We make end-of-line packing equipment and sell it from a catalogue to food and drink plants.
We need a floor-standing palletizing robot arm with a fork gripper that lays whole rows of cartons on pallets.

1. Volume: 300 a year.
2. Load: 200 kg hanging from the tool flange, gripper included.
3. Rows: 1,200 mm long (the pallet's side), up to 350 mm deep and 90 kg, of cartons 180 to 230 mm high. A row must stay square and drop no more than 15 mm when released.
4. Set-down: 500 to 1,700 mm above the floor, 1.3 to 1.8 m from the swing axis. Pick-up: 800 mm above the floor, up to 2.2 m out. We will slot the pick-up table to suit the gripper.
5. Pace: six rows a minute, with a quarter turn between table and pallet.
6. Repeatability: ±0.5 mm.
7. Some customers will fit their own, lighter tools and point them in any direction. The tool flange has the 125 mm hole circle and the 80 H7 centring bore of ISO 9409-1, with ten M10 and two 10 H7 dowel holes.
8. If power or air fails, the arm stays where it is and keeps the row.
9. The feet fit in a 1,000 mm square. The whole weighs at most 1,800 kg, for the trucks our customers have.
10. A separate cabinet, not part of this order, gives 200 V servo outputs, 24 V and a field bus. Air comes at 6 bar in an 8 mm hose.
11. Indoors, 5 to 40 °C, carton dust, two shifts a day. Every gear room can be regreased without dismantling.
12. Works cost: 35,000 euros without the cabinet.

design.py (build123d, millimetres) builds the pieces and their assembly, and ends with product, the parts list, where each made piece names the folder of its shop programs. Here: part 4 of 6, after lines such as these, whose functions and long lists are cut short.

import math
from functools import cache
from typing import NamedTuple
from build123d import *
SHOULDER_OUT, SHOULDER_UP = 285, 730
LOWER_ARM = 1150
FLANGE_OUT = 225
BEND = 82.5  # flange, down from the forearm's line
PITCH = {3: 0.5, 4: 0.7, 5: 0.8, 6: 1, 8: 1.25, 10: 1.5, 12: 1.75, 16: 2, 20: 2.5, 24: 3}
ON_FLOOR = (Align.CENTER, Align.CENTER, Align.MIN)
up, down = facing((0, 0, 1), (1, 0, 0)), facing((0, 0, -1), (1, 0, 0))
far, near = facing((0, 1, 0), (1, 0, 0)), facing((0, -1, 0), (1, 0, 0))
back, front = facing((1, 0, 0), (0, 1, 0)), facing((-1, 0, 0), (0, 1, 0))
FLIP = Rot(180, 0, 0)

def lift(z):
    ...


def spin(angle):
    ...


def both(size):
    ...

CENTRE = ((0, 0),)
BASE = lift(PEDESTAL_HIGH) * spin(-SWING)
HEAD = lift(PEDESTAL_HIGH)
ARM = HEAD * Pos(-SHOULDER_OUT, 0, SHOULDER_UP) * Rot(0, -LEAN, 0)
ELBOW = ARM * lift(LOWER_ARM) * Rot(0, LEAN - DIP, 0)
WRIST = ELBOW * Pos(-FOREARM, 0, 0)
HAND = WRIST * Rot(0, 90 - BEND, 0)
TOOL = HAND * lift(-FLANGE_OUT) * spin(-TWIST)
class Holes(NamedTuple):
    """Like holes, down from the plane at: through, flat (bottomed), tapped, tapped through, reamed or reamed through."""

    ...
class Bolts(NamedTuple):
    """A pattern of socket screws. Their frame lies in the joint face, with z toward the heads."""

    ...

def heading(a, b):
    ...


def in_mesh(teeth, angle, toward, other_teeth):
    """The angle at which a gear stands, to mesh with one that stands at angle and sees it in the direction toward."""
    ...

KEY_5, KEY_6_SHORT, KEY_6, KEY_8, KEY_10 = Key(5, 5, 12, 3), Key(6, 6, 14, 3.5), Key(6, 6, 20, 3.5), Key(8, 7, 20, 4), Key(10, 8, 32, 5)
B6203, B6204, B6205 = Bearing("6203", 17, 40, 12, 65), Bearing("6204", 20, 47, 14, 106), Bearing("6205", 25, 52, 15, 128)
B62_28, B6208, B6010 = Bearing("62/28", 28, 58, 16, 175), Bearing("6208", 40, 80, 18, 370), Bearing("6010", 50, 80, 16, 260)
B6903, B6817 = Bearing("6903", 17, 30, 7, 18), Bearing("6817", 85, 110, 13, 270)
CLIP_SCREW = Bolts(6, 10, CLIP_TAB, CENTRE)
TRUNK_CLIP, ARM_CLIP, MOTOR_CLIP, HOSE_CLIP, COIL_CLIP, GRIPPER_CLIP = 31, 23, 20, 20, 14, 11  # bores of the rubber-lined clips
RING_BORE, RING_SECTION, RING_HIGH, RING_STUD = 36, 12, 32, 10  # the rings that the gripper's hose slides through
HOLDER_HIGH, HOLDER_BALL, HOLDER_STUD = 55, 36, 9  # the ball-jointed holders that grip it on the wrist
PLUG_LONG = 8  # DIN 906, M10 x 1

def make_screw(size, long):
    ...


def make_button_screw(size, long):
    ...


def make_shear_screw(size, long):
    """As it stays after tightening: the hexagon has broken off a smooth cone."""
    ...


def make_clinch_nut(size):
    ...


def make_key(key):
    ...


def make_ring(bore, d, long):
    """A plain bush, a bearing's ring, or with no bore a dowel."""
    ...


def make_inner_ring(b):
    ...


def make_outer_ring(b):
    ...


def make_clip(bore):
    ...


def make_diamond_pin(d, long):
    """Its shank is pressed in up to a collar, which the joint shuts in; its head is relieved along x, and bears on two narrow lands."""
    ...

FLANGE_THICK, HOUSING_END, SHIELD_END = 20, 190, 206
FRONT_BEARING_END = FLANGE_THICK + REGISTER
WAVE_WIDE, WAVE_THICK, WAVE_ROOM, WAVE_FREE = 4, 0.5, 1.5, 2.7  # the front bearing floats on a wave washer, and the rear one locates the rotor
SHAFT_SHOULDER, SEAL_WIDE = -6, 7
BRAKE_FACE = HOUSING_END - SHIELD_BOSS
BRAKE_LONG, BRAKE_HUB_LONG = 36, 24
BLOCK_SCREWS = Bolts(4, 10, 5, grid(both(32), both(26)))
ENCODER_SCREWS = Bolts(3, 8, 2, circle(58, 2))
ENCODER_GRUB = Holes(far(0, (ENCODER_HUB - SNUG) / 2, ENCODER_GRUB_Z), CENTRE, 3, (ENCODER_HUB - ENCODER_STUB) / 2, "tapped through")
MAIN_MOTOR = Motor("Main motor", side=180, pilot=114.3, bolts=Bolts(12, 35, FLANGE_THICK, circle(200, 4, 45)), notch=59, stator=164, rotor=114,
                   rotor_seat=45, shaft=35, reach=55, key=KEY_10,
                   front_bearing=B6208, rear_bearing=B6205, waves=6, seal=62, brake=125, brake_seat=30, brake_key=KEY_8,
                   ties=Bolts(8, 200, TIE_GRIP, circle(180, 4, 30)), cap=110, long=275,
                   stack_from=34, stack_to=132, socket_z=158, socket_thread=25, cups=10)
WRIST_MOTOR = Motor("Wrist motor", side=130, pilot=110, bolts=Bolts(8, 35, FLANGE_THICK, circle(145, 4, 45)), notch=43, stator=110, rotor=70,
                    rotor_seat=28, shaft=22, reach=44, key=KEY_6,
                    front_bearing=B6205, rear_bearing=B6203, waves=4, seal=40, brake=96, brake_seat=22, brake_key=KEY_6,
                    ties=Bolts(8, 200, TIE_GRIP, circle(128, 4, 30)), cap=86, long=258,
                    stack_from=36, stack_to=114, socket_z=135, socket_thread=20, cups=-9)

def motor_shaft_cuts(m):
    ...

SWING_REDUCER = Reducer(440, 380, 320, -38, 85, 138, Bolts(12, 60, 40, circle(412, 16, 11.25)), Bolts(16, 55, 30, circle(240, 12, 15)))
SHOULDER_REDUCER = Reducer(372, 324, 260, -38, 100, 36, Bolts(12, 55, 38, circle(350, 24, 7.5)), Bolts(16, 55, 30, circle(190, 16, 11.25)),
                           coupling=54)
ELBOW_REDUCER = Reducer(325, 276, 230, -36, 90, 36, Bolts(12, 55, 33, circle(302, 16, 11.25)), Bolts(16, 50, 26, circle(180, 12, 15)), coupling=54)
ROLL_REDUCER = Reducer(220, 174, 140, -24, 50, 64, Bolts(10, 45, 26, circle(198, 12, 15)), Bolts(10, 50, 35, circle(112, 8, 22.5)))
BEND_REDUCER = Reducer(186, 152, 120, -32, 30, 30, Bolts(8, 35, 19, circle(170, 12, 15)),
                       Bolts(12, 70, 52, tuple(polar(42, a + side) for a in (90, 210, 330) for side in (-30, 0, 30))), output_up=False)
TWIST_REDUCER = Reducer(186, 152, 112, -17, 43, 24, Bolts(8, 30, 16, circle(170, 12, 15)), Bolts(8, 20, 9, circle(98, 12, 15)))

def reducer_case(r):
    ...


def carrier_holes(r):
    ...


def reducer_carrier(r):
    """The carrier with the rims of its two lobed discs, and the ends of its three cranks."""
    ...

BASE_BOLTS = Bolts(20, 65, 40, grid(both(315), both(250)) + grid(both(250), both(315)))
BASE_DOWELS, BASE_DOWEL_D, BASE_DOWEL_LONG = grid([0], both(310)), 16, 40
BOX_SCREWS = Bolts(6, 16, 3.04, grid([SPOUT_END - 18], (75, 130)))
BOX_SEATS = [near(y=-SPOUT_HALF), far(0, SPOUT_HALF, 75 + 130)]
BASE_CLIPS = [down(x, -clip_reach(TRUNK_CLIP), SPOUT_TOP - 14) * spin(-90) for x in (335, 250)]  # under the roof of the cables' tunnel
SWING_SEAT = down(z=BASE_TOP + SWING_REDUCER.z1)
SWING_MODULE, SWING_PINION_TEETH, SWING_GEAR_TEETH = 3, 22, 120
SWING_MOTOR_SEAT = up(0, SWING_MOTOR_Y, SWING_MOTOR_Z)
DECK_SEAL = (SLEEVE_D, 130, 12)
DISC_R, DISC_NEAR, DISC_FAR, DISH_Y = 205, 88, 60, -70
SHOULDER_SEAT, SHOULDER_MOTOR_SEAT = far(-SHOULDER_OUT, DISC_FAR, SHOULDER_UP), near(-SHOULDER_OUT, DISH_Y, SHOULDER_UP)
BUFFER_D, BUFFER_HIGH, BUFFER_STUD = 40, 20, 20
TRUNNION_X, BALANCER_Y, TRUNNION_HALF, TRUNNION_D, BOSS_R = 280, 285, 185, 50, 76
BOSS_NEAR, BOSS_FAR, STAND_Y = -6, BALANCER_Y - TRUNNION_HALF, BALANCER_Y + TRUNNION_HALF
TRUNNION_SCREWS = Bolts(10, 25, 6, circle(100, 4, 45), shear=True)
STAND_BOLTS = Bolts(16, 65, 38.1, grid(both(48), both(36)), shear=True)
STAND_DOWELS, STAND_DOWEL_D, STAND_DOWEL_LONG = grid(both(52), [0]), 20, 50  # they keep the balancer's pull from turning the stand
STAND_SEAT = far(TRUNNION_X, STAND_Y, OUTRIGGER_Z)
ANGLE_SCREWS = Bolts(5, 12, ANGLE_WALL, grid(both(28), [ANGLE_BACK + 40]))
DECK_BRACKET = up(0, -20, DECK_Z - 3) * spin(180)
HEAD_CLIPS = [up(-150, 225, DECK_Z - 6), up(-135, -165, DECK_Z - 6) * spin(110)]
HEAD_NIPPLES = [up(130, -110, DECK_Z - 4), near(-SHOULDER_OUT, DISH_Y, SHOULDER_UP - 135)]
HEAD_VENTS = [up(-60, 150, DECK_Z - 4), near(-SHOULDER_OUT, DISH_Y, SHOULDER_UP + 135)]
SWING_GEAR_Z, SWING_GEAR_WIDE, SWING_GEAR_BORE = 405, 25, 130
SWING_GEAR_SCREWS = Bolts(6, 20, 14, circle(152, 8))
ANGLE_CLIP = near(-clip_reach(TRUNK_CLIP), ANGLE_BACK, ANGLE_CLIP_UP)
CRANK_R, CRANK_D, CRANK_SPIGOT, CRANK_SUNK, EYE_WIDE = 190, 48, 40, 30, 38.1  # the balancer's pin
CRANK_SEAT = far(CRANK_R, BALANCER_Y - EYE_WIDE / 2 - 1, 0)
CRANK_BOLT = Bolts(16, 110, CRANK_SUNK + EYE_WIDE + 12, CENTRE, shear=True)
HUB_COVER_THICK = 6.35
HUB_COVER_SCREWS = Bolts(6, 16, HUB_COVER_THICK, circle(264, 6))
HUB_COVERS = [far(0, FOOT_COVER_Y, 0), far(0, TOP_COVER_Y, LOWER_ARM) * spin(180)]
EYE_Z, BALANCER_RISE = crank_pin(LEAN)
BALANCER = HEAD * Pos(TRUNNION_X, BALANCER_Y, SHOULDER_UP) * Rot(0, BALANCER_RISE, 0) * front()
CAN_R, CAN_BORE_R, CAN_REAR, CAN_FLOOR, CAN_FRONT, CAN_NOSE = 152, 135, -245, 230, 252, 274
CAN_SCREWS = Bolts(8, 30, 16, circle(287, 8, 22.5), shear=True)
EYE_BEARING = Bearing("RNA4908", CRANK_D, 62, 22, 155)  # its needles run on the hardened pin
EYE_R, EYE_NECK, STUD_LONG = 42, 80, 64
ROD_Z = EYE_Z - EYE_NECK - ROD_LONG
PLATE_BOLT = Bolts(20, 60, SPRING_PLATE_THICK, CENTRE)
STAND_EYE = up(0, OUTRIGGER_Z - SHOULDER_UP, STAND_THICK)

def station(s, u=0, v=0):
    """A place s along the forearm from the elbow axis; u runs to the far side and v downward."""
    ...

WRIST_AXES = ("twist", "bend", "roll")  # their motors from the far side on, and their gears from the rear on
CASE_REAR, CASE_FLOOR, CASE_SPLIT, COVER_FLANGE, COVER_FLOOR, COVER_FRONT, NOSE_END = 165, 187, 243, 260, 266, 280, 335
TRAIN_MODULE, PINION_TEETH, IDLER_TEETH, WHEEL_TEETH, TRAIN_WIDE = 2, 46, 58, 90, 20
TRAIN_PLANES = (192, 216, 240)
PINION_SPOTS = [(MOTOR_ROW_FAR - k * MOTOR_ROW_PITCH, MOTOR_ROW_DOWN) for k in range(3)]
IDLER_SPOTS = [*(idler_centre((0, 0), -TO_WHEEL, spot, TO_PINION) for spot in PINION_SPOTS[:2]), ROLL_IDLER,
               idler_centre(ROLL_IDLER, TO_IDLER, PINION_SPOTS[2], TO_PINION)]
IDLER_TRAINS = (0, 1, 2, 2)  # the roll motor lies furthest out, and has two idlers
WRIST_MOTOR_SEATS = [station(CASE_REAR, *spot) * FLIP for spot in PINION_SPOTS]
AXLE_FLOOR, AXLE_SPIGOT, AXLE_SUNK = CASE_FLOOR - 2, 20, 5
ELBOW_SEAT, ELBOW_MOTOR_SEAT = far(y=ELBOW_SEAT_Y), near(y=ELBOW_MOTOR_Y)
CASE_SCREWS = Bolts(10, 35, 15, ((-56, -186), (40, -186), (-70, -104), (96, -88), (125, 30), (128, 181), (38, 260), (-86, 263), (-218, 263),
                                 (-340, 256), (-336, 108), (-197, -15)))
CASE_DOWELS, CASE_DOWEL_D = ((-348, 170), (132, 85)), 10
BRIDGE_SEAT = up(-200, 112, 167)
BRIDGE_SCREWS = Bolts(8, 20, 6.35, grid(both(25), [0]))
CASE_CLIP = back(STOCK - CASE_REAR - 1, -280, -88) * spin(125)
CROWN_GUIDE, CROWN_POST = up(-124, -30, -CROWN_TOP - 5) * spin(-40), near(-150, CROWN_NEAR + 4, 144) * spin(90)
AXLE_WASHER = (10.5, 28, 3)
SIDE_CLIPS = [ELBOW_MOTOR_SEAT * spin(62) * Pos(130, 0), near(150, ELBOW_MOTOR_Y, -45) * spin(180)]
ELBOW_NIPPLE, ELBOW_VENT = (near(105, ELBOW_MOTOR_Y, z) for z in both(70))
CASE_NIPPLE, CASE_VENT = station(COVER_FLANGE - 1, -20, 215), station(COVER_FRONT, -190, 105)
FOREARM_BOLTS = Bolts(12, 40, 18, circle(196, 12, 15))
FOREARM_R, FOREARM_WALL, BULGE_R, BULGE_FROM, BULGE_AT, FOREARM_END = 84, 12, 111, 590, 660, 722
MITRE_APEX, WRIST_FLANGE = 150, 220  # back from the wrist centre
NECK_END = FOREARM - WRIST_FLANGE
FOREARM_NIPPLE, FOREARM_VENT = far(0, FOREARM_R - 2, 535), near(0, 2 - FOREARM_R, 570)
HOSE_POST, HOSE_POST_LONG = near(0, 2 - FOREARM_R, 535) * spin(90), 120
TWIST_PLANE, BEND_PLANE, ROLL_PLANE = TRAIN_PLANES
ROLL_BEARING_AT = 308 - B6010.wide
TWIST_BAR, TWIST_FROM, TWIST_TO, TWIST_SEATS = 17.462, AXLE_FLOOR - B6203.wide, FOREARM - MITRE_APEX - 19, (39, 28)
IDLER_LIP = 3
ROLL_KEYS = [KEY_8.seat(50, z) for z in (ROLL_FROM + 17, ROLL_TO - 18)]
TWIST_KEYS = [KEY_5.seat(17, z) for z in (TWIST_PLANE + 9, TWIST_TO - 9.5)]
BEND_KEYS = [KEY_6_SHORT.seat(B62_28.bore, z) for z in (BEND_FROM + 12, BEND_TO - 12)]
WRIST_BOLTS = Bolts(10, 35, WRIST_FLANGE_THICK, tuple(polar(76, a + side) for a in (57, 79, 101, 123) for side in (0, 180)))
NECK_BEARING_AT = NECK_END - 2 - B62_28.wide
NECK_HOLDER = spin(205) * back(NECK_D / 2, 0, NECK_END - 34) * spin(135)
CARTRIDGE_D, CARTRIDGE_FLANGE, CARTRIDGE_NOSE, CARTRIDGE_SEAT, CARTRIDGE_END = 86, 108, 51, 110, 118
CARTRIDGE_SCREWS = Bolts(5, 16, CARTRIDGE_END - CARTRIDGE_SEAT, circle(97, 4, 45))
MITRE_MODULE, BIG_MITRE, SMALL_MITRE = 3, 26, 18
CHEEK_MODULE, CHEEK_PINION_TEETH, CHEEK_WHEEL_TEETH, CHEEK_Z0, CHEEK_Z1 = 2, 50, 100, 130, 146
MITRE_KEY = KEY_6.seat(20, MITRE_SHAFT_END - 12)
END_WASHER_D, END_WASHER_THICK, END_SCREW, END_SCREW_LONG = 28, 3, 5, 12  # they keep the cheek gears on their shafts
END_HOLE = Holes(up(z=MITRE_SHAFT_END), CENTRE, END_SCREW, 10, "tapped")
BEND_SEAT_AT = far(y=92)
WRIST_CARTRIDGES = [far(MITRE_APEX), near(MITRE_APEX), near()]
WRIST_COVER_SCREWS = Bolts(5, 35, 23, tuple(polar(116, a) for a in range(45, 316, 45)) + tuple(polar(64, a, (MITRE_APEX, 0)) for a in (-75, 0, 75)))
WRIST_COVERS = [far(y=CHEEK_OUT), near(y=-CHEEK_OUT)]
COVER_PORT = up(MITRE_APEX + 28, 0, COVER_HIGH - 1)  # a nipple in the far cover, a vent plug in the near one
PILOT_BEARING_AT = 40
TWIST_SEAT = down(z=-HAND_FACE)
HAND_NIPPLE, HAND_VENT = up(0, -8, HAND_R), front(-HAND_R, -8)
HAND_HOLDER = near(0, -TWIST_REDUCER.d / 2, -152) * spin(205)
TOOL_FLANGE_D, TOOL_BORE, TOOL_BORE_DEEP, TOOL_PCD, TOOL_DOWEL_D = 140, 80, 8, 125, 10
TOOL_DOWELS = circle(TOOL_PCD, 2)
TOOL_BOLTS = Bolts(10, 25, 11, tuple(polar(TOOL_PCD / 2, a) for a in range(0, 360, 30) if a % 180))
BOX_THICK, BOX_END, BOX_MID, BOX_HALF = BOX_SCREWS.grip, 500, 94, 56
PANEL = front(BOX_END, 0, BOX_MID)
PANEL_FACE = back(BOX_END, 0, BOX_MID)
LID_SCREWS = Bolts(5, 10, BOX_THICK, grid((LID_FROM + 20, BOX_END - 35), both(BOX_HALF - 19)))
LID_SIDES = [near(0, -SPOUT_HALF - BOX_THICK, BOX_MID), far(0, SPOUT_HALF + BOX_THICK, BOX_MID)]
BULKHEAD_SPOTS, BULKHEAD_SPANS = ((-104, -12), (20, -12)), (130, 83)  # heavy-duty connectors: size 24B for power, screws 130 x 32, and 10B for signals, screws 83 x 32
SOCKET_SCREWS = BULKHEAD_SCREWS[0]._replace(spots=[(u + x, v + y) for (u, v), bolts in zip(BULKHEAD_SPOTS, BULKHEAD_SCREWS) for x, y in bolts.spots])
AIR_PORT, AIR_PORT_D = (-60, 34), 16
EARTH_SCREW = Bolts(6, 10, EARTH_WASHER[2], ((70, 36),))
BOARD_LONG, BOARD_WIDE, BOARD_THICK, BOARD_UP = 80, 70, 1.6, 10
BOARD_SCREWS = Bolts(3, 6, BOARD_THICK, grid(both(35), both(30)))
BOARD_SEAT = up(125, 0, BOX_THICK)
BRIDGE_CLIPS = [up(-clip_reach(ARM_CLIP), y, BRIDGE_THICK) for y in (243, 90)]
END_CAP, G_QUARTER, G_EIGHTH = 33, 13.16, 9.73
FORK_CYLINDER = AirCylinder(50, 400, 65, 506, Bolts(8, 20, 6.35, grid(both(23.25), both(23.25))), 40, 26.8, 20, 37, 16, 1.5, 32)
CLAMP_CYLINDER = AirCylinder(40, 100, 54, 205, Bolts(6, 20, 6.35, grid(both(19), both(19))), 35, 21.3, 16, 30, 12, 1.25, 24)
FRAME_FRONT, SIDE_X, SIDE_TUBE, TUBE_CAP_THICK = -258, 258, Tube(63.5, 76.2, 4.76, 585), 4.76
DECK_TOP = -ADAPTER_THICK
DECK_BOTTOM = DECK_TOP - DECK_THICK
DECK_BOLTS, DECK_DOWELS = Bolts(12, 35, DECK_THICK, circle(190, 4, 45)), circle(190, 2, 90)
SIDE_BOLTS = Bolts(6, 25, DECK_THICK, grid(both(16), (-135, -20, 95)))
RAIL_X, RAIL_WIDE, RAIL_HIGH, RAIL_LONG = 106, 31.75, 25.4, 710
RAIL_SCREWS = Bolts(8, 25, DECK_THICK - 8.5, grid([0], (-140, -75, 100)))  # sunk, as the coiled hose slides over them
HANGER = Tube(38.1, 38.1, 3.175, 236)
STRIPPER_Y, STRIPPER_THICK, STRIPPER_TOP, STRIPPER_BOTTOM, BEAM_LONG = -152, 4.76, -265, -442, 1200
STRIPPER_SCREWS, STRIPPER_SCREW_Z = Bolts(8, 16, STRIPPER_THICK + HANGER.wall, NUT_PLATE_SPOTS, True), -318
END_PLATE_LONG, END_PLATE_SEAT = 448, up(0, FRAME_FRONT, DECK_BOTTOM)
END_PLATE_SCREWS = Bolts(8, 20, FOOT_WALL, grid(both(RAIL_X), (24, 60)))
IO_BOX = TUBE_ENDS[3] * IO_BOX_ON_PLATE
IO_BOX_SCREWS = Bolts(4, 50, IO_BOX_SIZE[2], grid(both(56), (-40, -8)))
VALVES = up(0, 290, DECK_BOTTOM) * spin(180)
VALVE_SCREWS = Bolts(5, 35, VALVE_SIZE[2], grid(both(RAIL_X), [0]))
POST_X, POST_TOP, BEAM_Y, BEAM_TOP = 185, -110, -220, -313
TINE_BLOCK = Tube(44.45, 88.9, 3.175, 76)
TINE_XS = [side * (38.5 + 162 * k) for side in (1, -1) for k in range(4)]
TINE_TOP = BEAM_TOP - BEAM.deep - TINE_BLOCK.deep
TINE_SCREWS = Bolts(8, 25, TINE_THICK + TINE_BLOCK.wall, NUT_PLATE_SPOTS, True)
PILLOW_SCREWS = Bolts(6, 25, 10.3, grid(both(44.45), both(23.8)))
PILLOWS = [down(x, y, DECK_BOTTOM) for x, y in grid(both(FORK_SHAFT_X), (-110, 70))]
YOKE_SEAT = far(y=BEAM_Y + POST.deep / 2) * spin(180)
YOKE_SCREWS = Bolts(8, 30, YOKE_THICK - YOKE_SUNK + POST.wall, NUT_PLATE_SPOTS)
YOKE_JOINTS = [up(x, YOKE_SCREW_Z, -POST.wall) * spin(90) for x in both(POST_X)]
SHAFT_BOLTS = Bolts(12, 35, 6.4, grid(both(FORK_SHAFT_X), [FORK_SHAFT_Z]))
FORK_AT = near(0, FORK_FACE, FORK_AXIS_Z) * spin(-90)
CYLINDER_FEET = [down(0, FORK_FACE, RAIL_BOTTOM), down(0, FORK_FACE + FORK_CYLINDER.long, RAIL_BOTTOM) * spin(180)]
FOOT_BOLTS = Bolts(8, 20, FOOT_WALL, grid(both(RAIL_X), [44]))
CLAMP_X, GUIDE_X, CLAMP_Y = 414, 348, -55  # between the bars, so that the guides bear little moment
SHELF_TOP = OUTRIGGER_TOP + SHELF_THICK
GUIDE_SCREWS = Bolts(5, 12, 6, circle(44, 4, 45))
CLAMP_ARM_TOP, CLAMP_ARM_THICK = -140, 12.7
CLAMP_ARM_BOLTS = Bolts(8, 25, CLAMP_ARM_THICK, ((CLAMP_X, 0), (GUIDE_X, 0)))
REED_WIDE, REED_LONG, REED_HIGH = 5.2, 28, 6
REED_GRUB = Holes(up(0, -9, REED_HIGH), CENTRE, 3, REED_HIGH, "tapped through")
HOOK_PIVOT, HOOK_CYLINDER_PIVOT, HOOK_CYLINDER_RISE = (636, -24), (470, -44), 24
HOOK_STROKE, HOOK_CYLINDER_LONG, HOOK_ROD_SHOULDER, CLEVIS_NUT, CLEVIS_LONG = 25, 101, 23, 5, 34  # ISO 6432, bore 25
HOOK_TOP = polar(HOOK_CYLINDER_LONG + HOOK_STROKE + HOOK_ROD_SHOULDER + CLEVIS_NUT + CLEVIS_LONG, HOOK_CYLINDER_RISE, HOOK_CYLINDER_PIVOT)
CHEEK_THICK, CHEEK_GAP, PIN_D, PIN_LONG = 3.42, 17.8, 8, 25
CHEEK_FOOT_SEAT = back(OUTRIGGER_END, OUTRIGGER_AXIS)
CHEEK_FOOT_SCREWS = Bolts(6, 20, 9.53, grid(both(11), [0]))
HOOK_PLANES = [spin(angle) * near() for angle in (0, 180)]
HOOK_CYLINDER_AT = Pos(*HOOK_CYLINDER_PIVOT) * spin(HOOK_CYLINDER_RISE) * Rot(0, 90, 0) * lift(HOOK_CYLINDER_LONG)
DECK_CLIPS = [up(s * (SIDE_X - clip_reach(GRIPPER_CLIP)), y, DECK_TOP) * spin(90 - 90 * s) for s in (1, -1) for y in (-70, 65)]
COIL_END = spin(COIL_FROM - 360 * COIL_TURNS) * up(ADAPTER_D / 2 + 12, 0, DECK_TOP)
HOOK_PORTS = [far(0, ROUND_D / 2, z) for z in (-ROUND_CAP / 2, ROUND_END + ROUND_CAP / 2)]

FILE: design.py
def make_reed_switch():
    with BuildPart() as switch:
        Box(REED_WIDE, REED_LONG, REED_HIGH, align=ON_FLOOR)
        Box(REED_WIDE + 1, REED_LONG, 2, align=ON_FLOOR)
        add(REED_GRUB.cutters(), mode=Mode.SUBTRACT)
    return switch.part


# ---------------------------------------------------------------- Where things stand
MAIN_MOTORS = [HEAD * SWING_MOTOR_SEAT * spin(90), HEAD * SHOULDER_MOTOR_SEAT * spin(180), ELBOW * ELBOW_MOTOR_SEAT * spin(-90)]
WRIST_MOTORS = [ELBOW * at * spin(angle) for at, angle in zip(WRIST_MOTOR_SEATS, (-90, 0, 0))]
IDLER_ANGLES = [in_mesh(WHEEL_TEETH, 0, heading((0, 0), spot), IDLER_TEETH) for spot in IDLER_SPOTS[:3]]
IDLER_ANGLES.append(in_mesh(IDLER_TEETH, IDLER_ANGLES[2], heading(*IDLER_SPOTS[2:]), IDLER_TEETH))
IDLER_BODIES, PINION_IDLERS = ("twist idler", "bend idler", "roll idler", "outer roll idler"), (0, 1, 3)
WRIST_ROTORS = [ELBOW * at * spin(-in_mesh(IDLER_TEETH, IDLER_ANGLES[k], heading(IDLER_SPOTS[k], spot), PINION_TEETH))
                for at, k, spot in zip(WRIST_MOTOR_SEATS, PINION_IDLERS, PINION_SPOTS)]
MOTORS = [(MAIN_MOTOR, at) for at in MAIN_MOTORS] + [(WRIST_MOTOR, at) for at in WRIST_MOTORS]
BRAKE_AT = down(z=BRAKE_FACE)
CONNECTOR_BLOCK = MAIN_MOTORS[1] * MAIN_MOTOR.power_socket
POWER_SOCKETS = ["Main motor socket-1", "Shoulder motor socket-1", "Main motor socket-2", *(f"Wrist motor socket-{n}" for n in (1, 2, 3))]
SWING_GEAR_AT = HEAD * lift(SWING_GEAR_Z) * spin(in_mesh(SWING_PINION_TEETH, 90, 90, SWING_GEAR_TEETH))
SHAFTS = ELBOW * station(0)
AXLES = [SHAFTS * Pos(*spot) for spot in IDLER_SPOTS]
IDLERS = [at * lift(TRAIN_PLANES[train]) * spin(angle) for at, train, angle in zip(AXLES, IDLER_TRAINS, IDLER_ANGLES)]
MITRES = WRIST * back(MITRE_APEX)
CROSS_ANGLES = [180 / BIG_MITRE, 180 / SMALL_MITRE]
WHEEL_ANGLES = [in_mesh(CHEEK_PINION_TEETH, angle, 180, CHEEK_WHEEL_TEETH) for angle in CROSS_ANGLES]
BEND_CROSS, TWIST_CROSS = (WRIST * at * spin(angle) for at, angle in zip(WRIST_CARTRIDGES, CROSS_ANGLES))
BEND_INPUT, TWIST_MIDDLE = (WRIST * side() * spin(angle) for side, angle in zip((far, near), WHEEL_ANGLES))
TWIST_INPUT = HAND * down() * spin(270 + BEND - WHEEL_ANGLES[1] - 180 / SMALL_MITRE)
GEAR_ENDS = [at * lift(CHEEK_Z1 + END_WASHER_THICK) for at in (BEND_CROSS, TWIST_CROSS, BEND_INPUT, TWIST_MIDDLE)]
CARTRIDGES = [*(WRIST * at for at in WRIST_CARTRIDGES), HAND * down()]
REDUCERS = {
    "Swing": (SWING_REDUCER, HEAD * SWING_SEAT, BASE * SWING_SEAT),
    "Shoulder": (SHOULDER_REDUCER, HEAD * SHOULDER_SEAT, ARM * far(y=DISC_FAR)),
    "Elbow": (ELBOW_REDUCER, ELBOW * ELBOW_SEAT, ARM * lift(LOWER_ARM) * ELBOW_SEAT),
    "Roll": (ROLL_REDUCER, SHAFTS * lift(FOREARM_END), SHAFTS * lift(FOREARM_END)),
    "Bend": (BEND_REDUCER, WRIST * BEND_SEAT_AT, HAND * BEND_SEAT_AT),
    "Twist": (TWIST_REDUCER, HAND * TWIST_SEAT, TOOL * lift(FLANGE_OUT) * TWIST_SEAT),
}
TRUNNIONS = [HEAD * near(TRUNNION_X, BOSS_NEAR, SHOULDER_UP), HEAD * STAND_SEAT * STAND_EYE]
ROD_EYE = BALANCER * Plane((-EYE_WIDE / 2, 0, EYE_Z), (0, 0, -1), (1, 0, 0)).location
BRACKETS = [HEAD * DECK_BRACKET, *(ARM * at * lift(HUB_COVER_THICK) for at in HUB_COVERS)]
BULKHEADS = [BASE * PANEL_FACE * Pos(*spot) for spot in BULKHEAD_SPOTS]
AIR_UNION = BASE * PANEL_FACE * Pos(*AIR_PORT)
BOARD = BASE * PANEL * BOARD_SEAT * lift(BOARD_UP)
CLIPS = {
    "Trunk clip": (TRUNK_CLIP, [*(BASE * at for at in BASE_CLIPS), BRACKETS[0] * ANGLE_CLIP]),
    "Arm clip": (ARM_CLIP, [HEAD * HEAD_CLIPS[0], *(at * ANGLE_CLIP for at in BRACKETS[1:]), *(ELBOW * BRIDGE_SEAT * at for at in BRIDGE_CLIPS),
                            *(ELBOW * at for at in SIDE_CLIPS)]),
    "Motor clip": (MOTOR_CLIP, [HEAD * HEAD_CLIPS[1]]),
    "Hose clip": (HOSE_CLIP, [ELBOW * CASE_CLIP]),
    "Gripper clip": (GRIPPER_CLIP, [TOOL * at for at in DECK_CLIPS]),
    "Coil clip": (COIL_CLIP, [TOOL * COIL_END]),
}
HOSE_POSTS = [SHAFTS * HOSE_POST, ELBOW * CROWN_POST]
HOSE_RINGS = [ELBOW * CROWN_GUIDE, *(at * lift(HOSE_POST_LONG) for at in HOSE_POSTS)]
HOSE_HOLDERS = [SHAFTS * NECK_HOLDER, HAND * HAND_HOLDER]
HOSE_BALLS = [at * lift(HOLDER_HIGH) * Rot(0, 90 - tilt, 0) for at, tilt in zip(HOSE_HOLDERS, (24, -30))]
NIPPLES = [*(HEAD * at for at in HEAD_NIPPLES), ELBOW * ELBOW_NIPPLE, ELBOW * CASE_NIPPLE, SHAFTS * FOREARM_NIPPLE, HAND * HAND_NIPPLE,
           WRIST * WRIST_COVERS[0] * COVER_PORT]

VENTS = [*(HEAD * at for at in HEAD_VENTS), ELBOW * ELBOW_VENT, ELBOW * CASE_VENT, SHAFTS * FOREARM_VENT, HAND * HAND_VENT,
         WRIST * WRIST_COVERS[1] * COVER_PORT]
SIDES = (1, -1)
CLAMPS = [TOOL * down(s * CLAMP_X, CLAMP_Y, SHELF_TOP) * spin(180) for s in SIDES]
HOOKS = [TOOL * at for at in HOOK_PLANES]
HOOK_CYLINDERS = [at * HOOK_CYLINDER_AT for at in HOOKS]
HOOK_RODS = [at * lift(HOOK_STROKE) for at in HOOK_CYLINDERS]
HOOK_CHEEKS = [at * lift(z) for at in HOOKS for z in (CHEEK_GAP / 2, -CHEEK_GAP / 2 - CHEEK_THICK)]
HOOK_PINS = [at * Pos(*spot, PIN_LONG / 2) for at in HOOKS for spot in (HOOK_PIVOT, HOOK_CYLINDER_PIVOT, HOOK_TOP)]
BIG_ELBOWS = [*(TOOL * FORK_AT * at * spin(angle) for at, angle in zip(FORK_CYLINDER.ports, (90, -90))),
              *(clamp * at * spin(angle) for clamp, s in zip(CLAMPS, SIDES) for at, angle in zip(CLAMP_CYLINDER.ports, (90 - 70 * s, -90 + 60 * s)))]
SMALL_ELBOWS = [cylinder * at * spin(90 + 55 * s) for cylinder, s in zip(HOOK_CYLINDERS, SIDES) for at in HOOK_PORTS]
EARTH = BASE * PANEL * down() * Pos(*EARTH_SCREW.spots[0]) * down(z=-BOX_THICK)
ENCODERS = [at * lift(SHIELD_END) for _, at in MOTORS]
REEDS = [*(TOOL * FORK_AT * near(0, 4.5 - FORK_CYLINDER.side / 2, z) * spin(angle) for z, angle in ((-55, 180), (55 - FORK_CYLINDER.long, 0))),
         *(at * near(0, 4.5 - CLAMP_CYLINDER.side / 2, 55 - CLAMP_CYLINDER.long) for at in CLAMPS)]


def mirrored(z, thick):
    """A flat piece on the gripper's right, and the same turned over on its left."""
    return [TOOL * lift(z), TOOL * lift(z + thick) * Rot(0, 180, 0)]


# Screws go in with thread locker, and the faces round grease rooms get liquid gasket; neither is drawn
SCREWS = {  # each set of screws: its pattern, and the joints that it closes
    "Base bolt": (BASE_BOLTS, [BASE]),
    **{f"{name} case bolt": (r.case_bolts, [case]) for name, (r, case, _) in REDUCERS.items()},
    **{f"{name} carrier bolt": (r.carrier_bolts, [carrier * lift(r.z1 if r.output_up else r.z0)]) for name, (r, _, carrier) in REDUCERS.items()},
    **{f"{m.name} {name}": (bolts, [motor * at for motor in motors]) for m, motors in ((MAIN_MOTOR, MAIN_MOTORS), (WRIST_MOTOR, WRIST_MOTORS))
       for name, bolts, at in (("bolt", m.bolts, up()), ("tie screw", m.ties, lift(FLANGE_THICK)), ("brake screw", m.brake_screws, BRAKE_AT),
                               ("cap screw", m.cap_screws, lift(SHIELD_END)))},
    "Connector block screw": (BLOCK_SCREWS, [CONNECTOR_BLOCK]),
    "Encoder screw": (ENCODER_SCREWS, ENCODERS),
    "Swing gear screw": (SWING_GEAR_SCREWS, [SWING_GEAR_AT]),
    "Trunnion screw": (TRUNNION_SCREWS, TRUNNIONS),
    "Stand bolt": (STAND_BOLTS, [HEAD * STAND_SEAT]),
    "Crank bolt": (CRANK_BOLT, [ARM * CRANK_SEAT * lift(-CRANK_SUNK)]),
    "Spring plate bolt": (PLATE_BOLT, [BALANCER * down(z=ROD_Z)]),
    "Balancer cap screw": (CAN_SCREWS, [BALANCER * down(z=CAN_REAR)]),
    "Hub cover screw": (HUB_COVER_SCREWS, [ARM * at for at in HUB_COVERS]),
    "Bracket screw": (ANGLE_SCREWS, BRACKETS),
    **{f"{name} screw": (CLIP_SCREW, places) for name, (_, places) in CLIPS.items()},
    "Gear cover screw": (CASE_SCREWS, [SHAFTS * lift(CASE_SPLIT)]),
    **{f"{name.title()} axle bolt": (Bolts(10, long, plane + IDLER_LIP + B6204.wide + AXLE_WASHER[2] - AXLE_FLOOR + AXLE_SUNK, CENTRE),
                                     [at * lift(AXLE_FLOOR - AXLE_SUNK) for at, train in zip(AXLES, IDLER_TRAINS) if WRIST_AXES[train] == name])
       for name, plane, long in zip(WRIST_AXES, TRAIN_PLANES, (50, 70, 100))},
    "Forearm bolt": (FOREARM_BOLTS, [SHAFTS * lift(NOSE_END)]),
    "Wrist bolt": (WRIST_BOLTS, [SHAFTS * lift(NECK_END)]),
    "Cartridge screw": (CARTRIDGE_SCREWS, [at * lift(CARTRIDGE_SEAT) for at in CARTRIDGES]),
    "Wrist cover screw": (WRIST_COVER_SCREWS, [WRIST * at for at in WRIST_COVERS]),
    "Panel screw": (BOX_SCREWS, [BASE * at for at in BOX_SEATS]),
    "Lid screw": (LID_SCREWS, [BASE * at for at in LID_SIDES]),
    "Bulkhead screw": (SOCKET_SCREWS, [BASE * PANEL_FACE]),
    "Board screw": (BOARD_SCREWS, [BOARD]),
    "Earth screw": (EARTH_SCREW._replace(spots=CENTRE), [EARTH]),
    "Bridge screw": (BRIDGE_SCREWS, [ELBOW * BRIDGE_SEAT]),
    "Tool bolt": (TOOL_BOLTS, [TOOL * down()]),
    "Deck bolt": (DECK_BOLTS, [TOOL * down(z=DECK_TOP)]),
    "Foot bolt": (FOOT_BOLTS, [TOOL * at for at in CYLINDER_FEET]),
    "Hook bracket screw": (CHEEK_FOOT_SCREWS, [at * CHEEK_FOOT_SEAT for at in HOOKS]),
    "Side tube bolt": (SIDE_BOLTS, [TOOL * up(s * SIDE_X, 0, DECK_BOTTOM) for s in SIDES]),
    "Stripper screw": (STRIPPER_SCREWS, [TOOL * far(s * SIDE_X, STRIPPER_Y - HANGER.wall, STRIPPER_SCREW_Z) * spin(90) for s in SIDES]),
    "End plate screw": (END_PLATE_SCREWS, [TOOL * END_PLATE_SEAT]),
    "Junction box screw": (IO_BOX_SCREWS, [TOOL * IO_BOX]),
    "Valve screw": (VALVE_SCREWS, [TOOL * VALVES]),
    "Rail screw": (RAIL_SCREWS, [TOOL * up(x, 0, DECK_BOTTOM) for x in both(RAIL_X)]),
    "Bearing block screw": (PILLOW_SCREWS, [TOOL * at for at in PILLOWS]),
    "Fork shaft bolt": (SHAFT_BOLTS, [TOOL * near(y=YOKE_SEAT.position.Y + SHAFT_BOLTS.grip)]),
    "Yoke screw": (YOKE_SCREWS, [TOOL * YOKE_SEAT * at for at in YOKE_JOINTS]),
    "Tine screw": (TINE_SCREWS, [TOOL * down(x, BEAM_Y, TINE_TOP + TINE_BLOCK.wall) for x in TINE_XS]),
    "Fork cylinder screw": (FORK_CYLINDER.bolts, [TOOL * FORK_AT, TOOL * FORK_AT * down(z=-FORK_CYLINDER.long)]),
    "Clamp cylinder screw": (CLAMP_CYLINDER.bolts, CLAMPS),
    "Guide screw": (GUIDE_SCREWS, [TOOL * up(s * GUIDE_X, CLAMP_Y, SHELF_TOP) for s in SIDES]),
    "Clamp arm bolt": (CLAMP_ARM_BOLTS, [TOOL * down(0, CLAMP_Y, CLAMP_ARM_TOP) * spin(90 - 90 * s) for s in SIDES]),
}
CLINCHED = {"Lid nut": SCREWS["Lid screw"], "Socket nut": SCREWS["Bulkhead screw"], "Earth nut": SCREWS["Earth screw"]}
BEARINGS = {
    **{f"{m.name} {end} bearing": (bearing, [at * lift(z) for at in motors]) for m, motors in ((MAIN_MOTOR, MAIN_MOTORS), (WRIST_MOTOR, WRIST_MOTORS))
       for end, bearing, z in (("front", m.front_bearing, FRONT_BEARING_END - m.front_bearing.wide), ("rear", m.rear_bearing, BRAKE_FACE))},
    "Idler bearing": (B6204, [at * lift(IDLER_LIP) for at in IDLERS]),
    "Twist shaft bearing": (B6203, [SHAFTS * lift(TWIST_FROM)]),
    "Pilot bearing": (B6903, [MITRES * lift(PILOT_BEARING_AT)]),
    "Bend shaft bearing": (B62_28, [SHAFTS * lift(z) for z in (ROLL_PLANE, NECK_BEARING_AT)]),
    "Roll shaft bearing": (B6010, [SHAFTS * lift(ROLL_BEARING_AT)]),
    "Cartridge bearing": (B6204, [at * lift(z) for at in CARTRIDGES for z in (CARTRIDGE_NOSE, CARTRIDGE_END - B6204.wide)]),
    "Support bearing": (B6817, [WRIST * near(y=-CARTRIDGE_NOSE)]),
}
KEYS = {
    "Main motor key": (MAIN_MOTOR.key, [at * motor_shaft_cuts(MAIN_MOTOR)[0].at for at in MAIN_MOTORS]),
    "Main motor brake key": (MAIN_MOTOR.brake_key, [at * motor_shaft_cuts(MAIN_MOTOR)[1].at for at in MAIN_MOTORS]),
    "Wrist motor key": (WRIST_MOTOR.key, [at * motor_shaft_cuts(WRIST_MOTOR)[0].at for at in WRIST_ROTORS]),
    "Wrist motor brake key": (WRIST_MOTOR.brake_key, [at * motor_shaft_cuts(WRIST_MOTOR)[1].at for at in WRIST_ROTORS]),
    "Roll shaft key": (KEY_8, [SHAFTS * seat.at for seat in ROLL_KEYS]),
    "Bend shaft key": (KEY_6_SHORT, [SHAFTS * seat.at for seat in BEND_KEYS]),
    "Twist shaft key": (KEY_5, [SHAFTS * seat.at for seat in TWIST_KEYS]),
    "Wrist key": (KEY_6, [at * MITRE_KEY.at for at in (BEND_CROSS, TWIST_CROSS, TWIST_MIDDLE, TWIST_INPUT, BEND_INPUT)]),
}
DOWEL_PAIRS = {  # a round dowel, and a diamond pin that leaves their distance free
    "Gear cover": (CASE_DOWEL_D, 24, SHAFTS * lift(CASE_SPLIT - 12), CASE_DOWELS),
    "Deck": (TOOL_DOWEL_D, 24, TOOL * down(z=DECK_TOP + 12), DECK_DOWELS),
}
DOWELS = {
    **{f"{name} dowel": (d, long, at, spots[:1]) for name, (d, long, at, spots) in DOWEL_PAIRS.items()},
    "Stand dowel": (STAND_DOWEL_D, STAND_DOWEL_LONG, HEAD * STAND_SEAT * lift(-STAND_DOWEL_LONG / 2), STAND_DOWELS),
    "Base dowel": (BASE_DOWEL_D, BASE_DOWEL_LONG, BASE * lift(-BASE_DOWEL_LONG / 2), BASE_DOWELS),
    "Tool dowel": (TOOL_DOWEL_D, 24, TOOL * down(z=12), TOOL_DOWELS[:1]),  # the spigot centres the adapter, and one dowel clocks it
}


def at_each(places, piece):
    return [place * piece for place in places]


def screws(name):
    bolts, joints = SCREWS[name]
    return at_each([at * Pos(*spot, bolts.grip) for at in joints for spot in bolts.spots],
                   (make_shear_screw if bolts.shear else make_button_screw if bolts.button else make_screw)(bolts.size, bolts.long))


def clinch_nuts(name):
    """Behind the sheet that the screws of that name go into."""
    bolts, joints = CLINCHED[name]
    return at_each([at * down(*spot, -BOX_THICK) for at in joints for spot in bolts.spots], make_clinch_nut(bolts.size))


def inner_rings(name):
    return at_each(BEARINGS[name][1], make_inner_ring(BEARINGS[name][0]))


def outer_rings(name):
    return at_each(BEARINGS[name][1], make_outer_ring(BEARINGS[name][0]))


def keys(name):
    return at_each(KEYS[name][1], make_key(KEYS[name][0]))


def clips(name):
    return at_each(CLIPS[name][1], make_clip(CLIPS[name][0]))


def diamond_pin(name):
    d, long, at, ((x0, y0), (x, y)) = DOWEL_PAIRS[name]
    return at * Pos(x, y) * spin(math.degrees(math.atan2(y - y0, x - x0))) * make_diamond_pin(d, long)


def dowels(name):
    d, long, at, spots = DOWELS[name]
    return at_each([at * Pos(*spot) for spot in spots], make_ring(0, d, long))


def case_of(name):
    return REDUCERS[name][1] * reducer_case(REDUCERS[name][0])


def carrier_of(name):
    return REDUCERS[name][2] * reducer_carrier(REDUCERS[name][0])


# ---------------------------------------------------------------- Materials and bought parts
BLUE, BLACK = "#2a4f96 paint", "black paint"
IRON, CAST_ALLOY, ALLOY = "ductile iron", "aluminium A356", "aluminium 6061-T6"
MILD, SHAFT_STEEL, GEAR_STEEL = "mild steel S235", "steel C45", "case-hardening steel 16MnCr5"
MADE = {
    (IRON, BLUE): "Base, Turning head, Lower arm, Balancer housing, Balancer cap",
    (CAST_ALLOY, BLUE): "Elbow housing, Gear cover, Forearm, Wrist body, Wrist cover, Tilting housing",
    (ALLOY, BLUE): "Wrist neck",
    (ALLOY, BLACK): "Main motor flange, Main motor housing, Main motor shield, Main motor cap, Wrist motor flange, Wrist motor housing, Wrist motor shield, Wrist motor cap",
    (ALLOY, "aluminium"): "Gripper adapter, Gripper deck, End plate, Stripper plate, Clamp arm, Clamp bar, Frame rail, Fork yoke, Cylinder foot",
    (MILD, BLUE): "Pedestal top, Pedestal leg, Pedestal foot, Pedestal brace, Connector panel, Box lid, Hub cover, Clip bracket, Balancer stand, Cable bridge, "
                  "Side tube, Stripper post, Outrigger, Clamp shelf, Tube cap, Box plate, Outrigger cap, Cylinder lug, Fork post, Fork beam, Tine block",
    ("structural steel S355", "steel"): "Cable sleeve, Roll shaft, Bend shaft, Spring plate",
    ("stainless steel 304", "stainless steel"): "Rod coupler, Hook, Hook lever, Hook cheek, Cheek foot",
    ("structural steel S355", "zinc steel"): "Tine, Nut plate, Clevis",
    (SHAFT_STEEL, "steel"): "Main motor shaft, Wrist motor shaft, Twist shaft, Twist axle, Bend axle, Roll axle, Cartridge, Bearing spacer",
    (SHAFT_STEEL, "blackened steel"): "Tool flange, Rod eye",
    (GEAR_STEEL, "blackened steel"): "Crank pin",
    (SHAFT_STEEL, BLUE): "Near trunnion, Far trunnion",
    (SHAFT_STEEL, "chrome"): "Balancer rod",
    ("hardened shaft steel", "chrome"): "Guide rod, Fork shaft",
    (GEAR_STEEL, "steel"): "Swing gear, Swing pinion, Twist pinion, Bend pinion, Roll pinion, Idler, Twist wheel, Bend wheel, Roll wheel, "
                           "Bend mitre, Twist mitre, Bend mitre shaft, Twist mitre shaft, Cheek pinion, Cheek wheel",
    ("FR4", "green"): "Battery board",
}
GEARING = {  # each reducer's ratio, its rated and peak N m, and the grams of its case, carrier and input
    "Swing": (35, 3100, 7800, (38000, 36000, 4900)), "Shoulder": (201, 4900, 12200, (31000, 34000, 1200)),
    "Elbow": (201, 4900, 12200, (20000, 36000, 1200)),
    "Roll": (52, 900, 2400, (6600, 6300, 1150)), "Bend": (31, 920, 2500, (3800, 4800, 370)), "Twist": (19, 600, 1500, (4100, 4400, 290)),
}


def thread(d, pitch, z0, z1, at=up(), male=True):
    return {"male": male, "d": d, "pitch": pitch, "from": (at * lift(z0)).position, "to": (at * lift(z1)).position}


def threads_of(holes):
    return [thread(h.d, h.pitch, 0, -h.depth, h.at * Pos(*spot), male=False) for h in holes if "tapped" in h.kind for spot in h.spots]


def bought(name, finish, grams, *threads, material="steel"):
    return {"bought": name, "finish": finish, "material": material, "grams": round(grams, 1), "threads": threads}


def close_holes(spots, d, z, *datums):
    """Dowel holes that are jig-bored to a face and a register, so that any gripper fits any robot."""
    return {"general": "ISO 2768-mK", "datums": datums, "features": [{"at": (*spot, z), "d": d, "size": "H7", "position": 0.03} for spot in spots]}


def stand_dowel_holes(at, d):
    """Both dowels bear load, so their holes are reamed to close positions: tight in the head, sliding in the stand."""
    return {"features": [{"at": (at * Pos(*spot)).position, "d": d, "size": "H7", "position": 0.02} for spot in STAND_DOWELS]}


def reducer_parts(name):
    r, (ratio, rated, _, grams) = REDUCERS[name][0], GEARING[name]
    unit = f"cycloidal reducer {r.d} x {r.z1 - r.z0}, {ratio}:1, {rated} N m, with its main bearings and seal"
    centre = threads_of({"Swing": SWING_GEAR_SCREWS.tapped(up(), through=6.8), "Bend": [END_HOLE]}.get(name, []))
    return {f"{name} reducer case": bought(unit, BLUE, grams[0]),
            f"{name} reducer carrier": bought(unit, "steel", grams[1], *threads_of(carrier_holes(r))),
            f"{name} reducer input": bought(unit, "steel", grams[2], *centre)}


def motor_parts(m, rating, stator_grams, rotor_grams, holds, brake_grams):
    motor, brake = f"frameless servo motor {m.stator} x {m.stack}, 200 V, {rating}", f"spring-applied brake {holds} N m, 24 V, bore {m.brake_seat}, {m.brake} x {BRAKE_LONG}"
    return {f"{m.name} stator": bought(motor, "copper", stator_grams), f"{m.name} rotor": bought(motor, "steel", rotor_grams),
            f"{m.name} brake": bought(brake, "zinc steel", 0.85 * brake_grams),
            f"{m.name} brake disc": bought(brake, "blackened steel", 0.15 * brake_grams),
            f"{m.name} wave washer": {**bought(f"wave spring washer {m.wave_d - 2 * WAVE_WIDE} x {m.wave_d} x {WAVE_THICK}, {m.waves} waves, {WAVE_FREE} high when free",
                                               "blackened steel", m.wave_d / 22, material="spring steel"), "flexible": True},
            f"{m.name} seal": shaft_seal(m.front_bearing.bore, m.seal, SEAL_WIDE)}


def shaft_seal(bore, d, wide):
    return bought(f"shaft seal DIN 3760 A {bore}x{d}x{wide} NBR", "black rubber", d * wide / 25, material="rubber NBR")


def cylinder_parts(name, c, grams):
    unit = f"ISO 15552 air cylinder {c.bore} x {c.stroke}, with 24 V reed sensors fitted"
    holes = [*(Holes(at, c.bolts.spots, c.bolts.size, 16, "tapped") for at in (up(), down(z=-c.long))),
             *(Holes(at, CENTRE, G_QUARTER, 10, "tapped", G_QUARTER_PITCH) for at in c.ports)]
    return {name: bought(unit, "aluminium", 0.65 * grams, *threads_of(holes), material="aluminium"),
            f"{name} rod": bought(unit, "chrome", 0.35 * grams, thread(c.thread, c.pitch, c.shoulder, c.shoulder + c.thread_long)),
            f"{name} switch": bought(unit, "black plastic", 2, *threads_of([REED_GRUB]), material="PA6")}


def shear_screw(bolts):
    size, long = bolts.size, bolts.long
    return bought(f"shear-off screw M{size}x{long}, class 8.8, with a round head under its hexagon", "blackened steel",
                  0.0062 * size**2 * (long + 2 * size), thread(size, PITCH[size], 0, -long))


def p_clip(bore):
    return bought(f"cushioned loop clamp for a bundle of {bore} mm, M6", "zinc steel", 0.7 * bore)


IN_GREASE = ("Idler bearing", "Twist shaft bearing", "Cartridge bearing")  # open, so that grease passes through them; the others are sealed
G_QUARTER_PITCH, G_EIGHTH_PITCH = 1.337, 0.907
ENCODER = "absolute multi-turn encoder, 17 bit, 5 V, hollow shaft 12"
HOLDER = f"ball-jointed holder for conduit of {HOSE_CLIP} mm, with M8 stud"
HOOK_CYLINDER = f"ISO 6432 air cylinder 25 x {HOOK_STROKE}"
CONNECTORS = {"Power": ("heavy-duty connector 24B with levers and hood; modular inserts, 12 poles of 40 A, 24 of 10 A and earth", 750),
              "Signal": ("heavy-duty connector 10B with levers and hood; inserts of 42 poles, 10 A", 480)}
PIECES = {
    **{name: {"folder": name.lower().replace(" ", "_"), "material": material, "finish": finish} for (material, finish), names in MADE.items()
       for name in names.split(", ")},
    **{name: shear_screw(bolts) if bolts.shear else
       {"bought": f"ISO{7380 if bolts.button else 4762} M{bolts.size}x{bolts.long}", "finish": "blackened steel"}
       for name, (bolts, _) in SCREWS.items()},
    **{name: {"bought": f"CLINCH M{bolts.size}"} for name, (bolts, _) in CLINCHED.items()},
    **{name: {"bought": f"ISO2338 {d}x{long}"} for name, (d, long, _, _) in DOWELS.items()},
    **{f"{name} diamond pin": bought(f"hardened diamond locating pin {d} x {long}", "steel", round(0.0055 * d * d * long))
       for name, (d, long, _, _) in DOWEL_PAIRS.items()},
    **{name: bought(f"parallel key DIN 6885 A {k.wide}x{k.high}x{k.long}", "steel", k.wide * k.high * k.long / 135) for name, (k, _) in KEYS.items()},
    **{f"{name} {ring} ring": bought(f"deep-groove ball bearing {b.code}{'-2RS' * (name not in IN_GREASE)} C3, {b.bore} x {b.d} x {b.wide}", "steel",
                                     share * b.grams) for name, (b, _) in BEARINGS.items() for ring, share in (("inner", 0.3), ("outer", 0.7))},
    **{name: part for reducer in REDUCERS for name, part in reducer_parts(reducer).items()},
    **motor_parts(MAIN_MOTOR, "4.5 kW, 28.4 N m", 8000, 5900, 43, 2700),
    **motor_parts(WRIST_MOTOR, "1.8 kW, 11.5 N m", 3400, 1900, 20, 1600),
    **cylinder_parts("Fork cylinder", FORK_CYLINDER, 3400),
    **cylinder_parts("Clamp cylinder", CLAMP_CYLINDER, 1200),
    "Switch set screw": {"bought": f"ISO4026 M3x{REED_HIGH}"},
    "Encoder": bought(ENCODER, "black plastic", 60, material="PBT-GF30"),
    "Encoder disc": bought(ENCODER, "aluminium", 12, *threads_of([ENCODER_GRUB]), material="aluminium"),
    "Encoder set screw": {"bought": "ISO4026 M3x3"},
    "Main motor socket": bought("M23 power receptacle, 6 poles, 30 A, M25x1.5", BLACK, 50, thread(25, 1.5, 0, -5), material="zinc"),
    **{name: bought("heavy-duty motor connector 10B with levers and side-entry hood; modular inserts, 6 poles of 40 A", BLACK, grams, material="aluminium")
       for name, grams in (("Shoulder motor socket", 290), ("Shoulder motor plug", 270))},
    "Wrist motor socket": bought("M23 angled power receptacle, 6 poles, 30 A, M20x1.5", BLACK, 110, thread(20, 1.5, 0, -7), material="zinc"),
    "Encoder socket": bought("M12 receptacle, 8 poles, M16x1.5", "nickel", 12, thread(16, 1.5, 0, -5), material="brass"),
    **{f"{name} {half}": bought(unit, "grey paint", share * grams, material="aluminium") for name, (unit, grams) in CONNECTORS.items()
       for half, share in (("socket", 0.4), ("plug", 0.6))},
    "Air union nut": {"bought": f"ISO4035 M{AIR_PORT_D}x1"},
    "Air union": bought("push-in bulkhead union 8 mm, M16x1", "nickel", 50, thread(AIR_PORT_D, 1, 0, -18), material="brass"),
    "Earth lock washer": bought("serrated contact washer NF E 25-511, M6 x 14, spring steel", "zinc steel", 1.3),
    "Board spacer": bought(f"hexagon standoff M3 x {BOARD_UP}, male-female", "brass", 2, thread(3, 0.5, 0, -BOX_THICK),
                           thread(3, 0.5, BOARD_UP, BOARD_UP - 6.6, male=False), material="brass"),
    "Hose post": bought(f"hexagon standoff M8/M6 x {HOSE_POST_LONG}, male-female", "zinc steel", 143, thread(8, 1.25, 0, -9),
                        thread(6, 1, HOSE_POST_LONG, HOSE_POST_LONG - 13.2, male=False)),
    "Hose ring": bought(f"slide ring for conduit, bore {RING_BORE}, polished, with M6 stud", "stainless steel", 80, thread(6, 1, 0, -RING_STUD)),
    "Cord eye": bought("eye bolt DIN 580, M6", "zinc steel", 40, thread(6, 1, 0, -RING_STUD)),
    "Hose holder": bought(HOLDER, "zinc steel", 95, thread(8, 1.25, 0, -HOLDER_STUD)),
    "Hose ball": bought(HOLDER, "grey plastic", 14, material="PA6"),
    "Sleeve seal": shaft_seal(*DECK_SEAL),
    "Stop buffer": bought(f"rubber buffer {BUFFER_D} x {BUFFER_HIGH} with M8 stud", "black rubber", 55, thread(8, 1.25, 0, -BUFFER_STUD),
                          material="rubber"),
    "Rod bush": bought("wrapped plain bush, PTFE-lined bronze, 1-1/2 x 1-3/4 x 1-1/2 inch", "bronze", 135, material="bronze"),
    "Pivot bush": bought("wrapped plain bush, PTFE-lined, 50 x 55 x 30", "bronze", 92),
    "Eye bearing": bought(f"needle roller bearing {EYE_BEARING.code}-2RS, {EYE_BEARING.bore} x {EYE_BEARING.d} x {EYE_BEARING.wide}", "steel", EYE_BEARING.grams),
    "Eye stud": {"bought": f"ROD M20x{STUD_LONG}"},
    "Gear end washer": bought(f"countersunk shaft-end washer {END_WASHER_D} x {END_WASHER_THICK}, for M{END_SCREW}", "blackened steel", 13),
    "Gear end screw": {"bought": f"ISO10642 M{END_SCREW}x{END_SCREW_LONG}", "finish": "blackened steel"},
    "Axle washer": bought("thick washer 10.5 x 28 x 3", "steel", 12),
    "Grease nipple": bought("grease nipple DIN 71412 A M10x1", "zinc steel", 8, thread(10, 1, 0, -5.5)),
    "Vent plug": bought("socket pipe plug DIN 906 M10x1", "zinc steel", 4, thread(10, 1, 0, -PLUG_LONG)),
    **{name: p_clip(bore) for name, (bore, _) in CLIPS.items()},
    "Junction box": bought("sensor junction box on the field bus, 24 V, five M12 ports", "black plastic", 420, material="PBT-GF30"),
    "Valve terminal": bought("field bus valve terminal, five 5/2 double-solenoid valves, 24 V 1 W, check valve in the supply, push-in ports", "aluminium",
                             1100, material="aluminium"),
    "Bearing block": bought("linear ball bearing pillow block, closed, 1-1/4 inch", "aluminium", 1130, material="aluminium"),
    "Rod nut": {"bought": "ISO4035 M16x1.5"},
    "Guide bush": bought("flanged linear ball bush, double length, 3/4 inch", "steel", 300),
    "Hook cylinder": bought(HOOK_CYLINDER, "stainless steel", 190,
                            *threads_of([Holes(at, CENTRE, G_EIGHTH, 7, "tapped", G_EIGHTH_PITCH) for at in HOOK_PORTS]), material="aluminium"),
    "Hook cylinder rod": bought(HOOK_CYLINDER, "chrome", 80, thread(10, 1.25, HOOK_ROD_SHOULDER, HOOK_ROD_SHOULDER + 22)),
    "Clevis lock nut": {"bought": "ISO4035 M10x1.25"},
    "Pivot screw": bought(f"shoulder screw ISO 7379 {PIN_D} x {PIN_LONG}, M6", "blackened steel", 17, thread(6, 1, -PIN_LONG, -PIN_LONG - 11)),
    "Pivot nut": {"bought": "ISO7040 M6"},
    "Large air elbow": bought("push-in elbow with flow control, G1/4", "nickel", 30, thread(G_QUARTER, G_QUARTER_PITCH, 0, -5.5), material="brass"),
    "Small air elbow": bought("push-in elbow with flow control, G1/8", "nickel", 22, thread(G_EIGHTH, G_EIGHTH_PITCH, 0, -5.5), material="brass"),
    **{name: {"folder": name.lower().replace(" ", "_"), "material": "spring steel", "finish": "steel"} for name in ("Outer spring", "Inner spring")},
}

# ---------------------------------------------------------------- Order of assembly
BODIES, JOINS = {"base": []}, []  # both are filled in by the steps


def copies(name, count, first=1):
    return [f"{name}-{first + k}" for k in range(count)]


def way_in(at, travel, aside=None):
    """Along the z of at; aside is the move that brings the copies to that line."""
    return {"path": [at.z_axis.direction * travel, aside]} if aside is not None else {"from": at.z_axis.direction, "travel": travel}


def put(at, travel, members, join=None, to=(), aside=None):
    """One step. members lists them under their bodies; each is joined to its like in to."""
    names = []
    for body, listed in members.items():
        listed = [listed] if isinstance(listed, str) else listed
        BODIES.setdefault(body, []).extend(listed)
        names += listed
    JOINS.extend([name, other, join] for name, other in zip(names, [to] * len(names) if isinstance(to, str) else to) if other)
    return {"put": names, **way_in(at, travel, aside)}


def fit(name, at, travel, steps, aside=None):
    """A group is built aside and then brought in."""
    return [{"group": name, "steps": steps}, {"put": [f"@{name}"], **way_in(at, travel, aside)}]


def screw_in(body, name, *which, aside=None):
    bolts, joints = SCREWS[name]
    count = len(bolts.spots)
    return [put(joints[k], bolts.long + 2, {body: copies(name, count, k * count + 1)}, aside=aside) for k in which or range(len(joints))]


def screw_in_from_round(body, name):
    """Screws under an overhang come to their holes from outside."""
    bolts, (at,) = SCREWS[name]
    return [put(at, bolts.long + 8, {body: f"{name}-{k + 1}"}, aside=(at * Pos(*spot)).position - at.position) for k, spot in enumerate(bolts.spots)]


def clinch_steps(body, name, sheet):
    bolts, joints = CLINCHED[name]
    count = len(bolts.spots)
    return [put(at * FLIP, 5, {body: copies(name, count, k * count + 1)}, "press", sheet) for k, at in enumerate(joints)]


def press_bearing(name, k, at, housing, shaft, travel=60):
    """housing and shaft: each a body, and its copy that takes the ring."""
    rings = {housing[0]: f"{name} outer ring-{k + 1}", shaft[0]: f"{name} inner ring-{k + 1}"}
    return put(at, travel, rings, "press", (housing[1], shaft[1]))


def press_key(name, k, body, shaft, aside=None):
    return put(KEYS[name][1][k], KEYS[name][0].high, {body: f"{name}-{k + 1}"}, "press", shaft, aside)


def press_dowels(name, body, holder):
    return put(DOWELS[name][2], DOWELS[name][1], {body: copies(name, len(DOWELS[name][3]))}, "press", holder)

def press_dowel_pair(name, body, holder):
    _, long, at, _ = DOWEL_PAIRS[name]
    return put(at, long, {body: [f"{name} dowel-1", f"{name} diamond pin-1"]}, "press", holder)


def motor_steps(k, case, axis, pinion):
    """A motor is built on the bench, takes its pinion, and is bolted to its seat."""
    (m, at), n, rotor = MOTORS[k], k % 3, f"{axis} rotor"
    part = lambda name: f"{m.name} {name}-{n + 1}"
    return [*fit(f"{axis} motor", at, 160, [
        put(at, 0, {case: part("flange")}),
        put(at * FLIP, 20, {case: part("seal")}, "press", part("flange")),
        put(at, 30, {case: part("wave washer")}),
        *fit(rotor, at, 100, [put(at, 0, {rotor: part("shaft")}), put(at, 200, {rotor: part("rotor")}, "press", part("shaft")),
                              press_key(f"{m.name} brake key", n, rotor, part("shaft")),
                              press_bearing(f"{m.name} front bearing", n, at * FLIP, (case, None), (rotor, part("shaft")), 90)]),
        *fit(f"{axis} stator", at, 220, [put(at, 0, {case: part("housing")}), put(at * FLIP, 130, {case: part("stator")}, "glue", part("housing")),
                                         put(at * m.power_socket, 20, {case: POWER_SOCKETS[k]}),
                                         *(screw_in(case, "Connector block screw") if axis == "shoulder" else [])]),
        *fit(f"{axis} brake", at, 90, [
            put(at, 0, {case: part("shield")}),
            press_bearing(f"{m.name} rear bearing", n, at * FLIP, (case, part("shield")), (rotor, part("shaft"))),
            put(at * FLIP, 20, {case: part("brake"), rotor: part("brake disc")}),
            *screw_in(case, f"{m.name} brake screw", n)]),
        *screw_in(case, f"{m.name} tie screw", n),
        put(at, 30, {case: f"Encoder-{k + 1}", rotor: f"Encoder disc-{k + 1}"}),
        *screw_in(case, "Encoder screw", k),
        put(at * ENCODER_GRUB.at, 22, {rotor: f"Encoder set screw-{k + 1}"}),
        put(at, 30, {case: part("cap")}),
        *screw_in(case, f"{m.name} cap screw", n),
        put(at * m.encoder_socket, 12, {case: f"Encoder socket-{k + 1}"}),
        press_key(f"{m.name} key", n, rotor, part("shaft")),
        put(at * FLIP, 60, {rotor: pinion}, "press", part("shaft")),
    ]), *screw_in(case, f"{m.name} bolt", n)]


def reducer_steps(name, case, carrier, gear=None):
    members = {case: f"{name} reducer case-1", carrier: f"{name} reducer carrier-1", **({gear: f"{name} reducer input-1"} if gear else {})}
    return [put(REDUCERS[name][1], 220, members), *screw_in(case, f"{name} case bolt")]
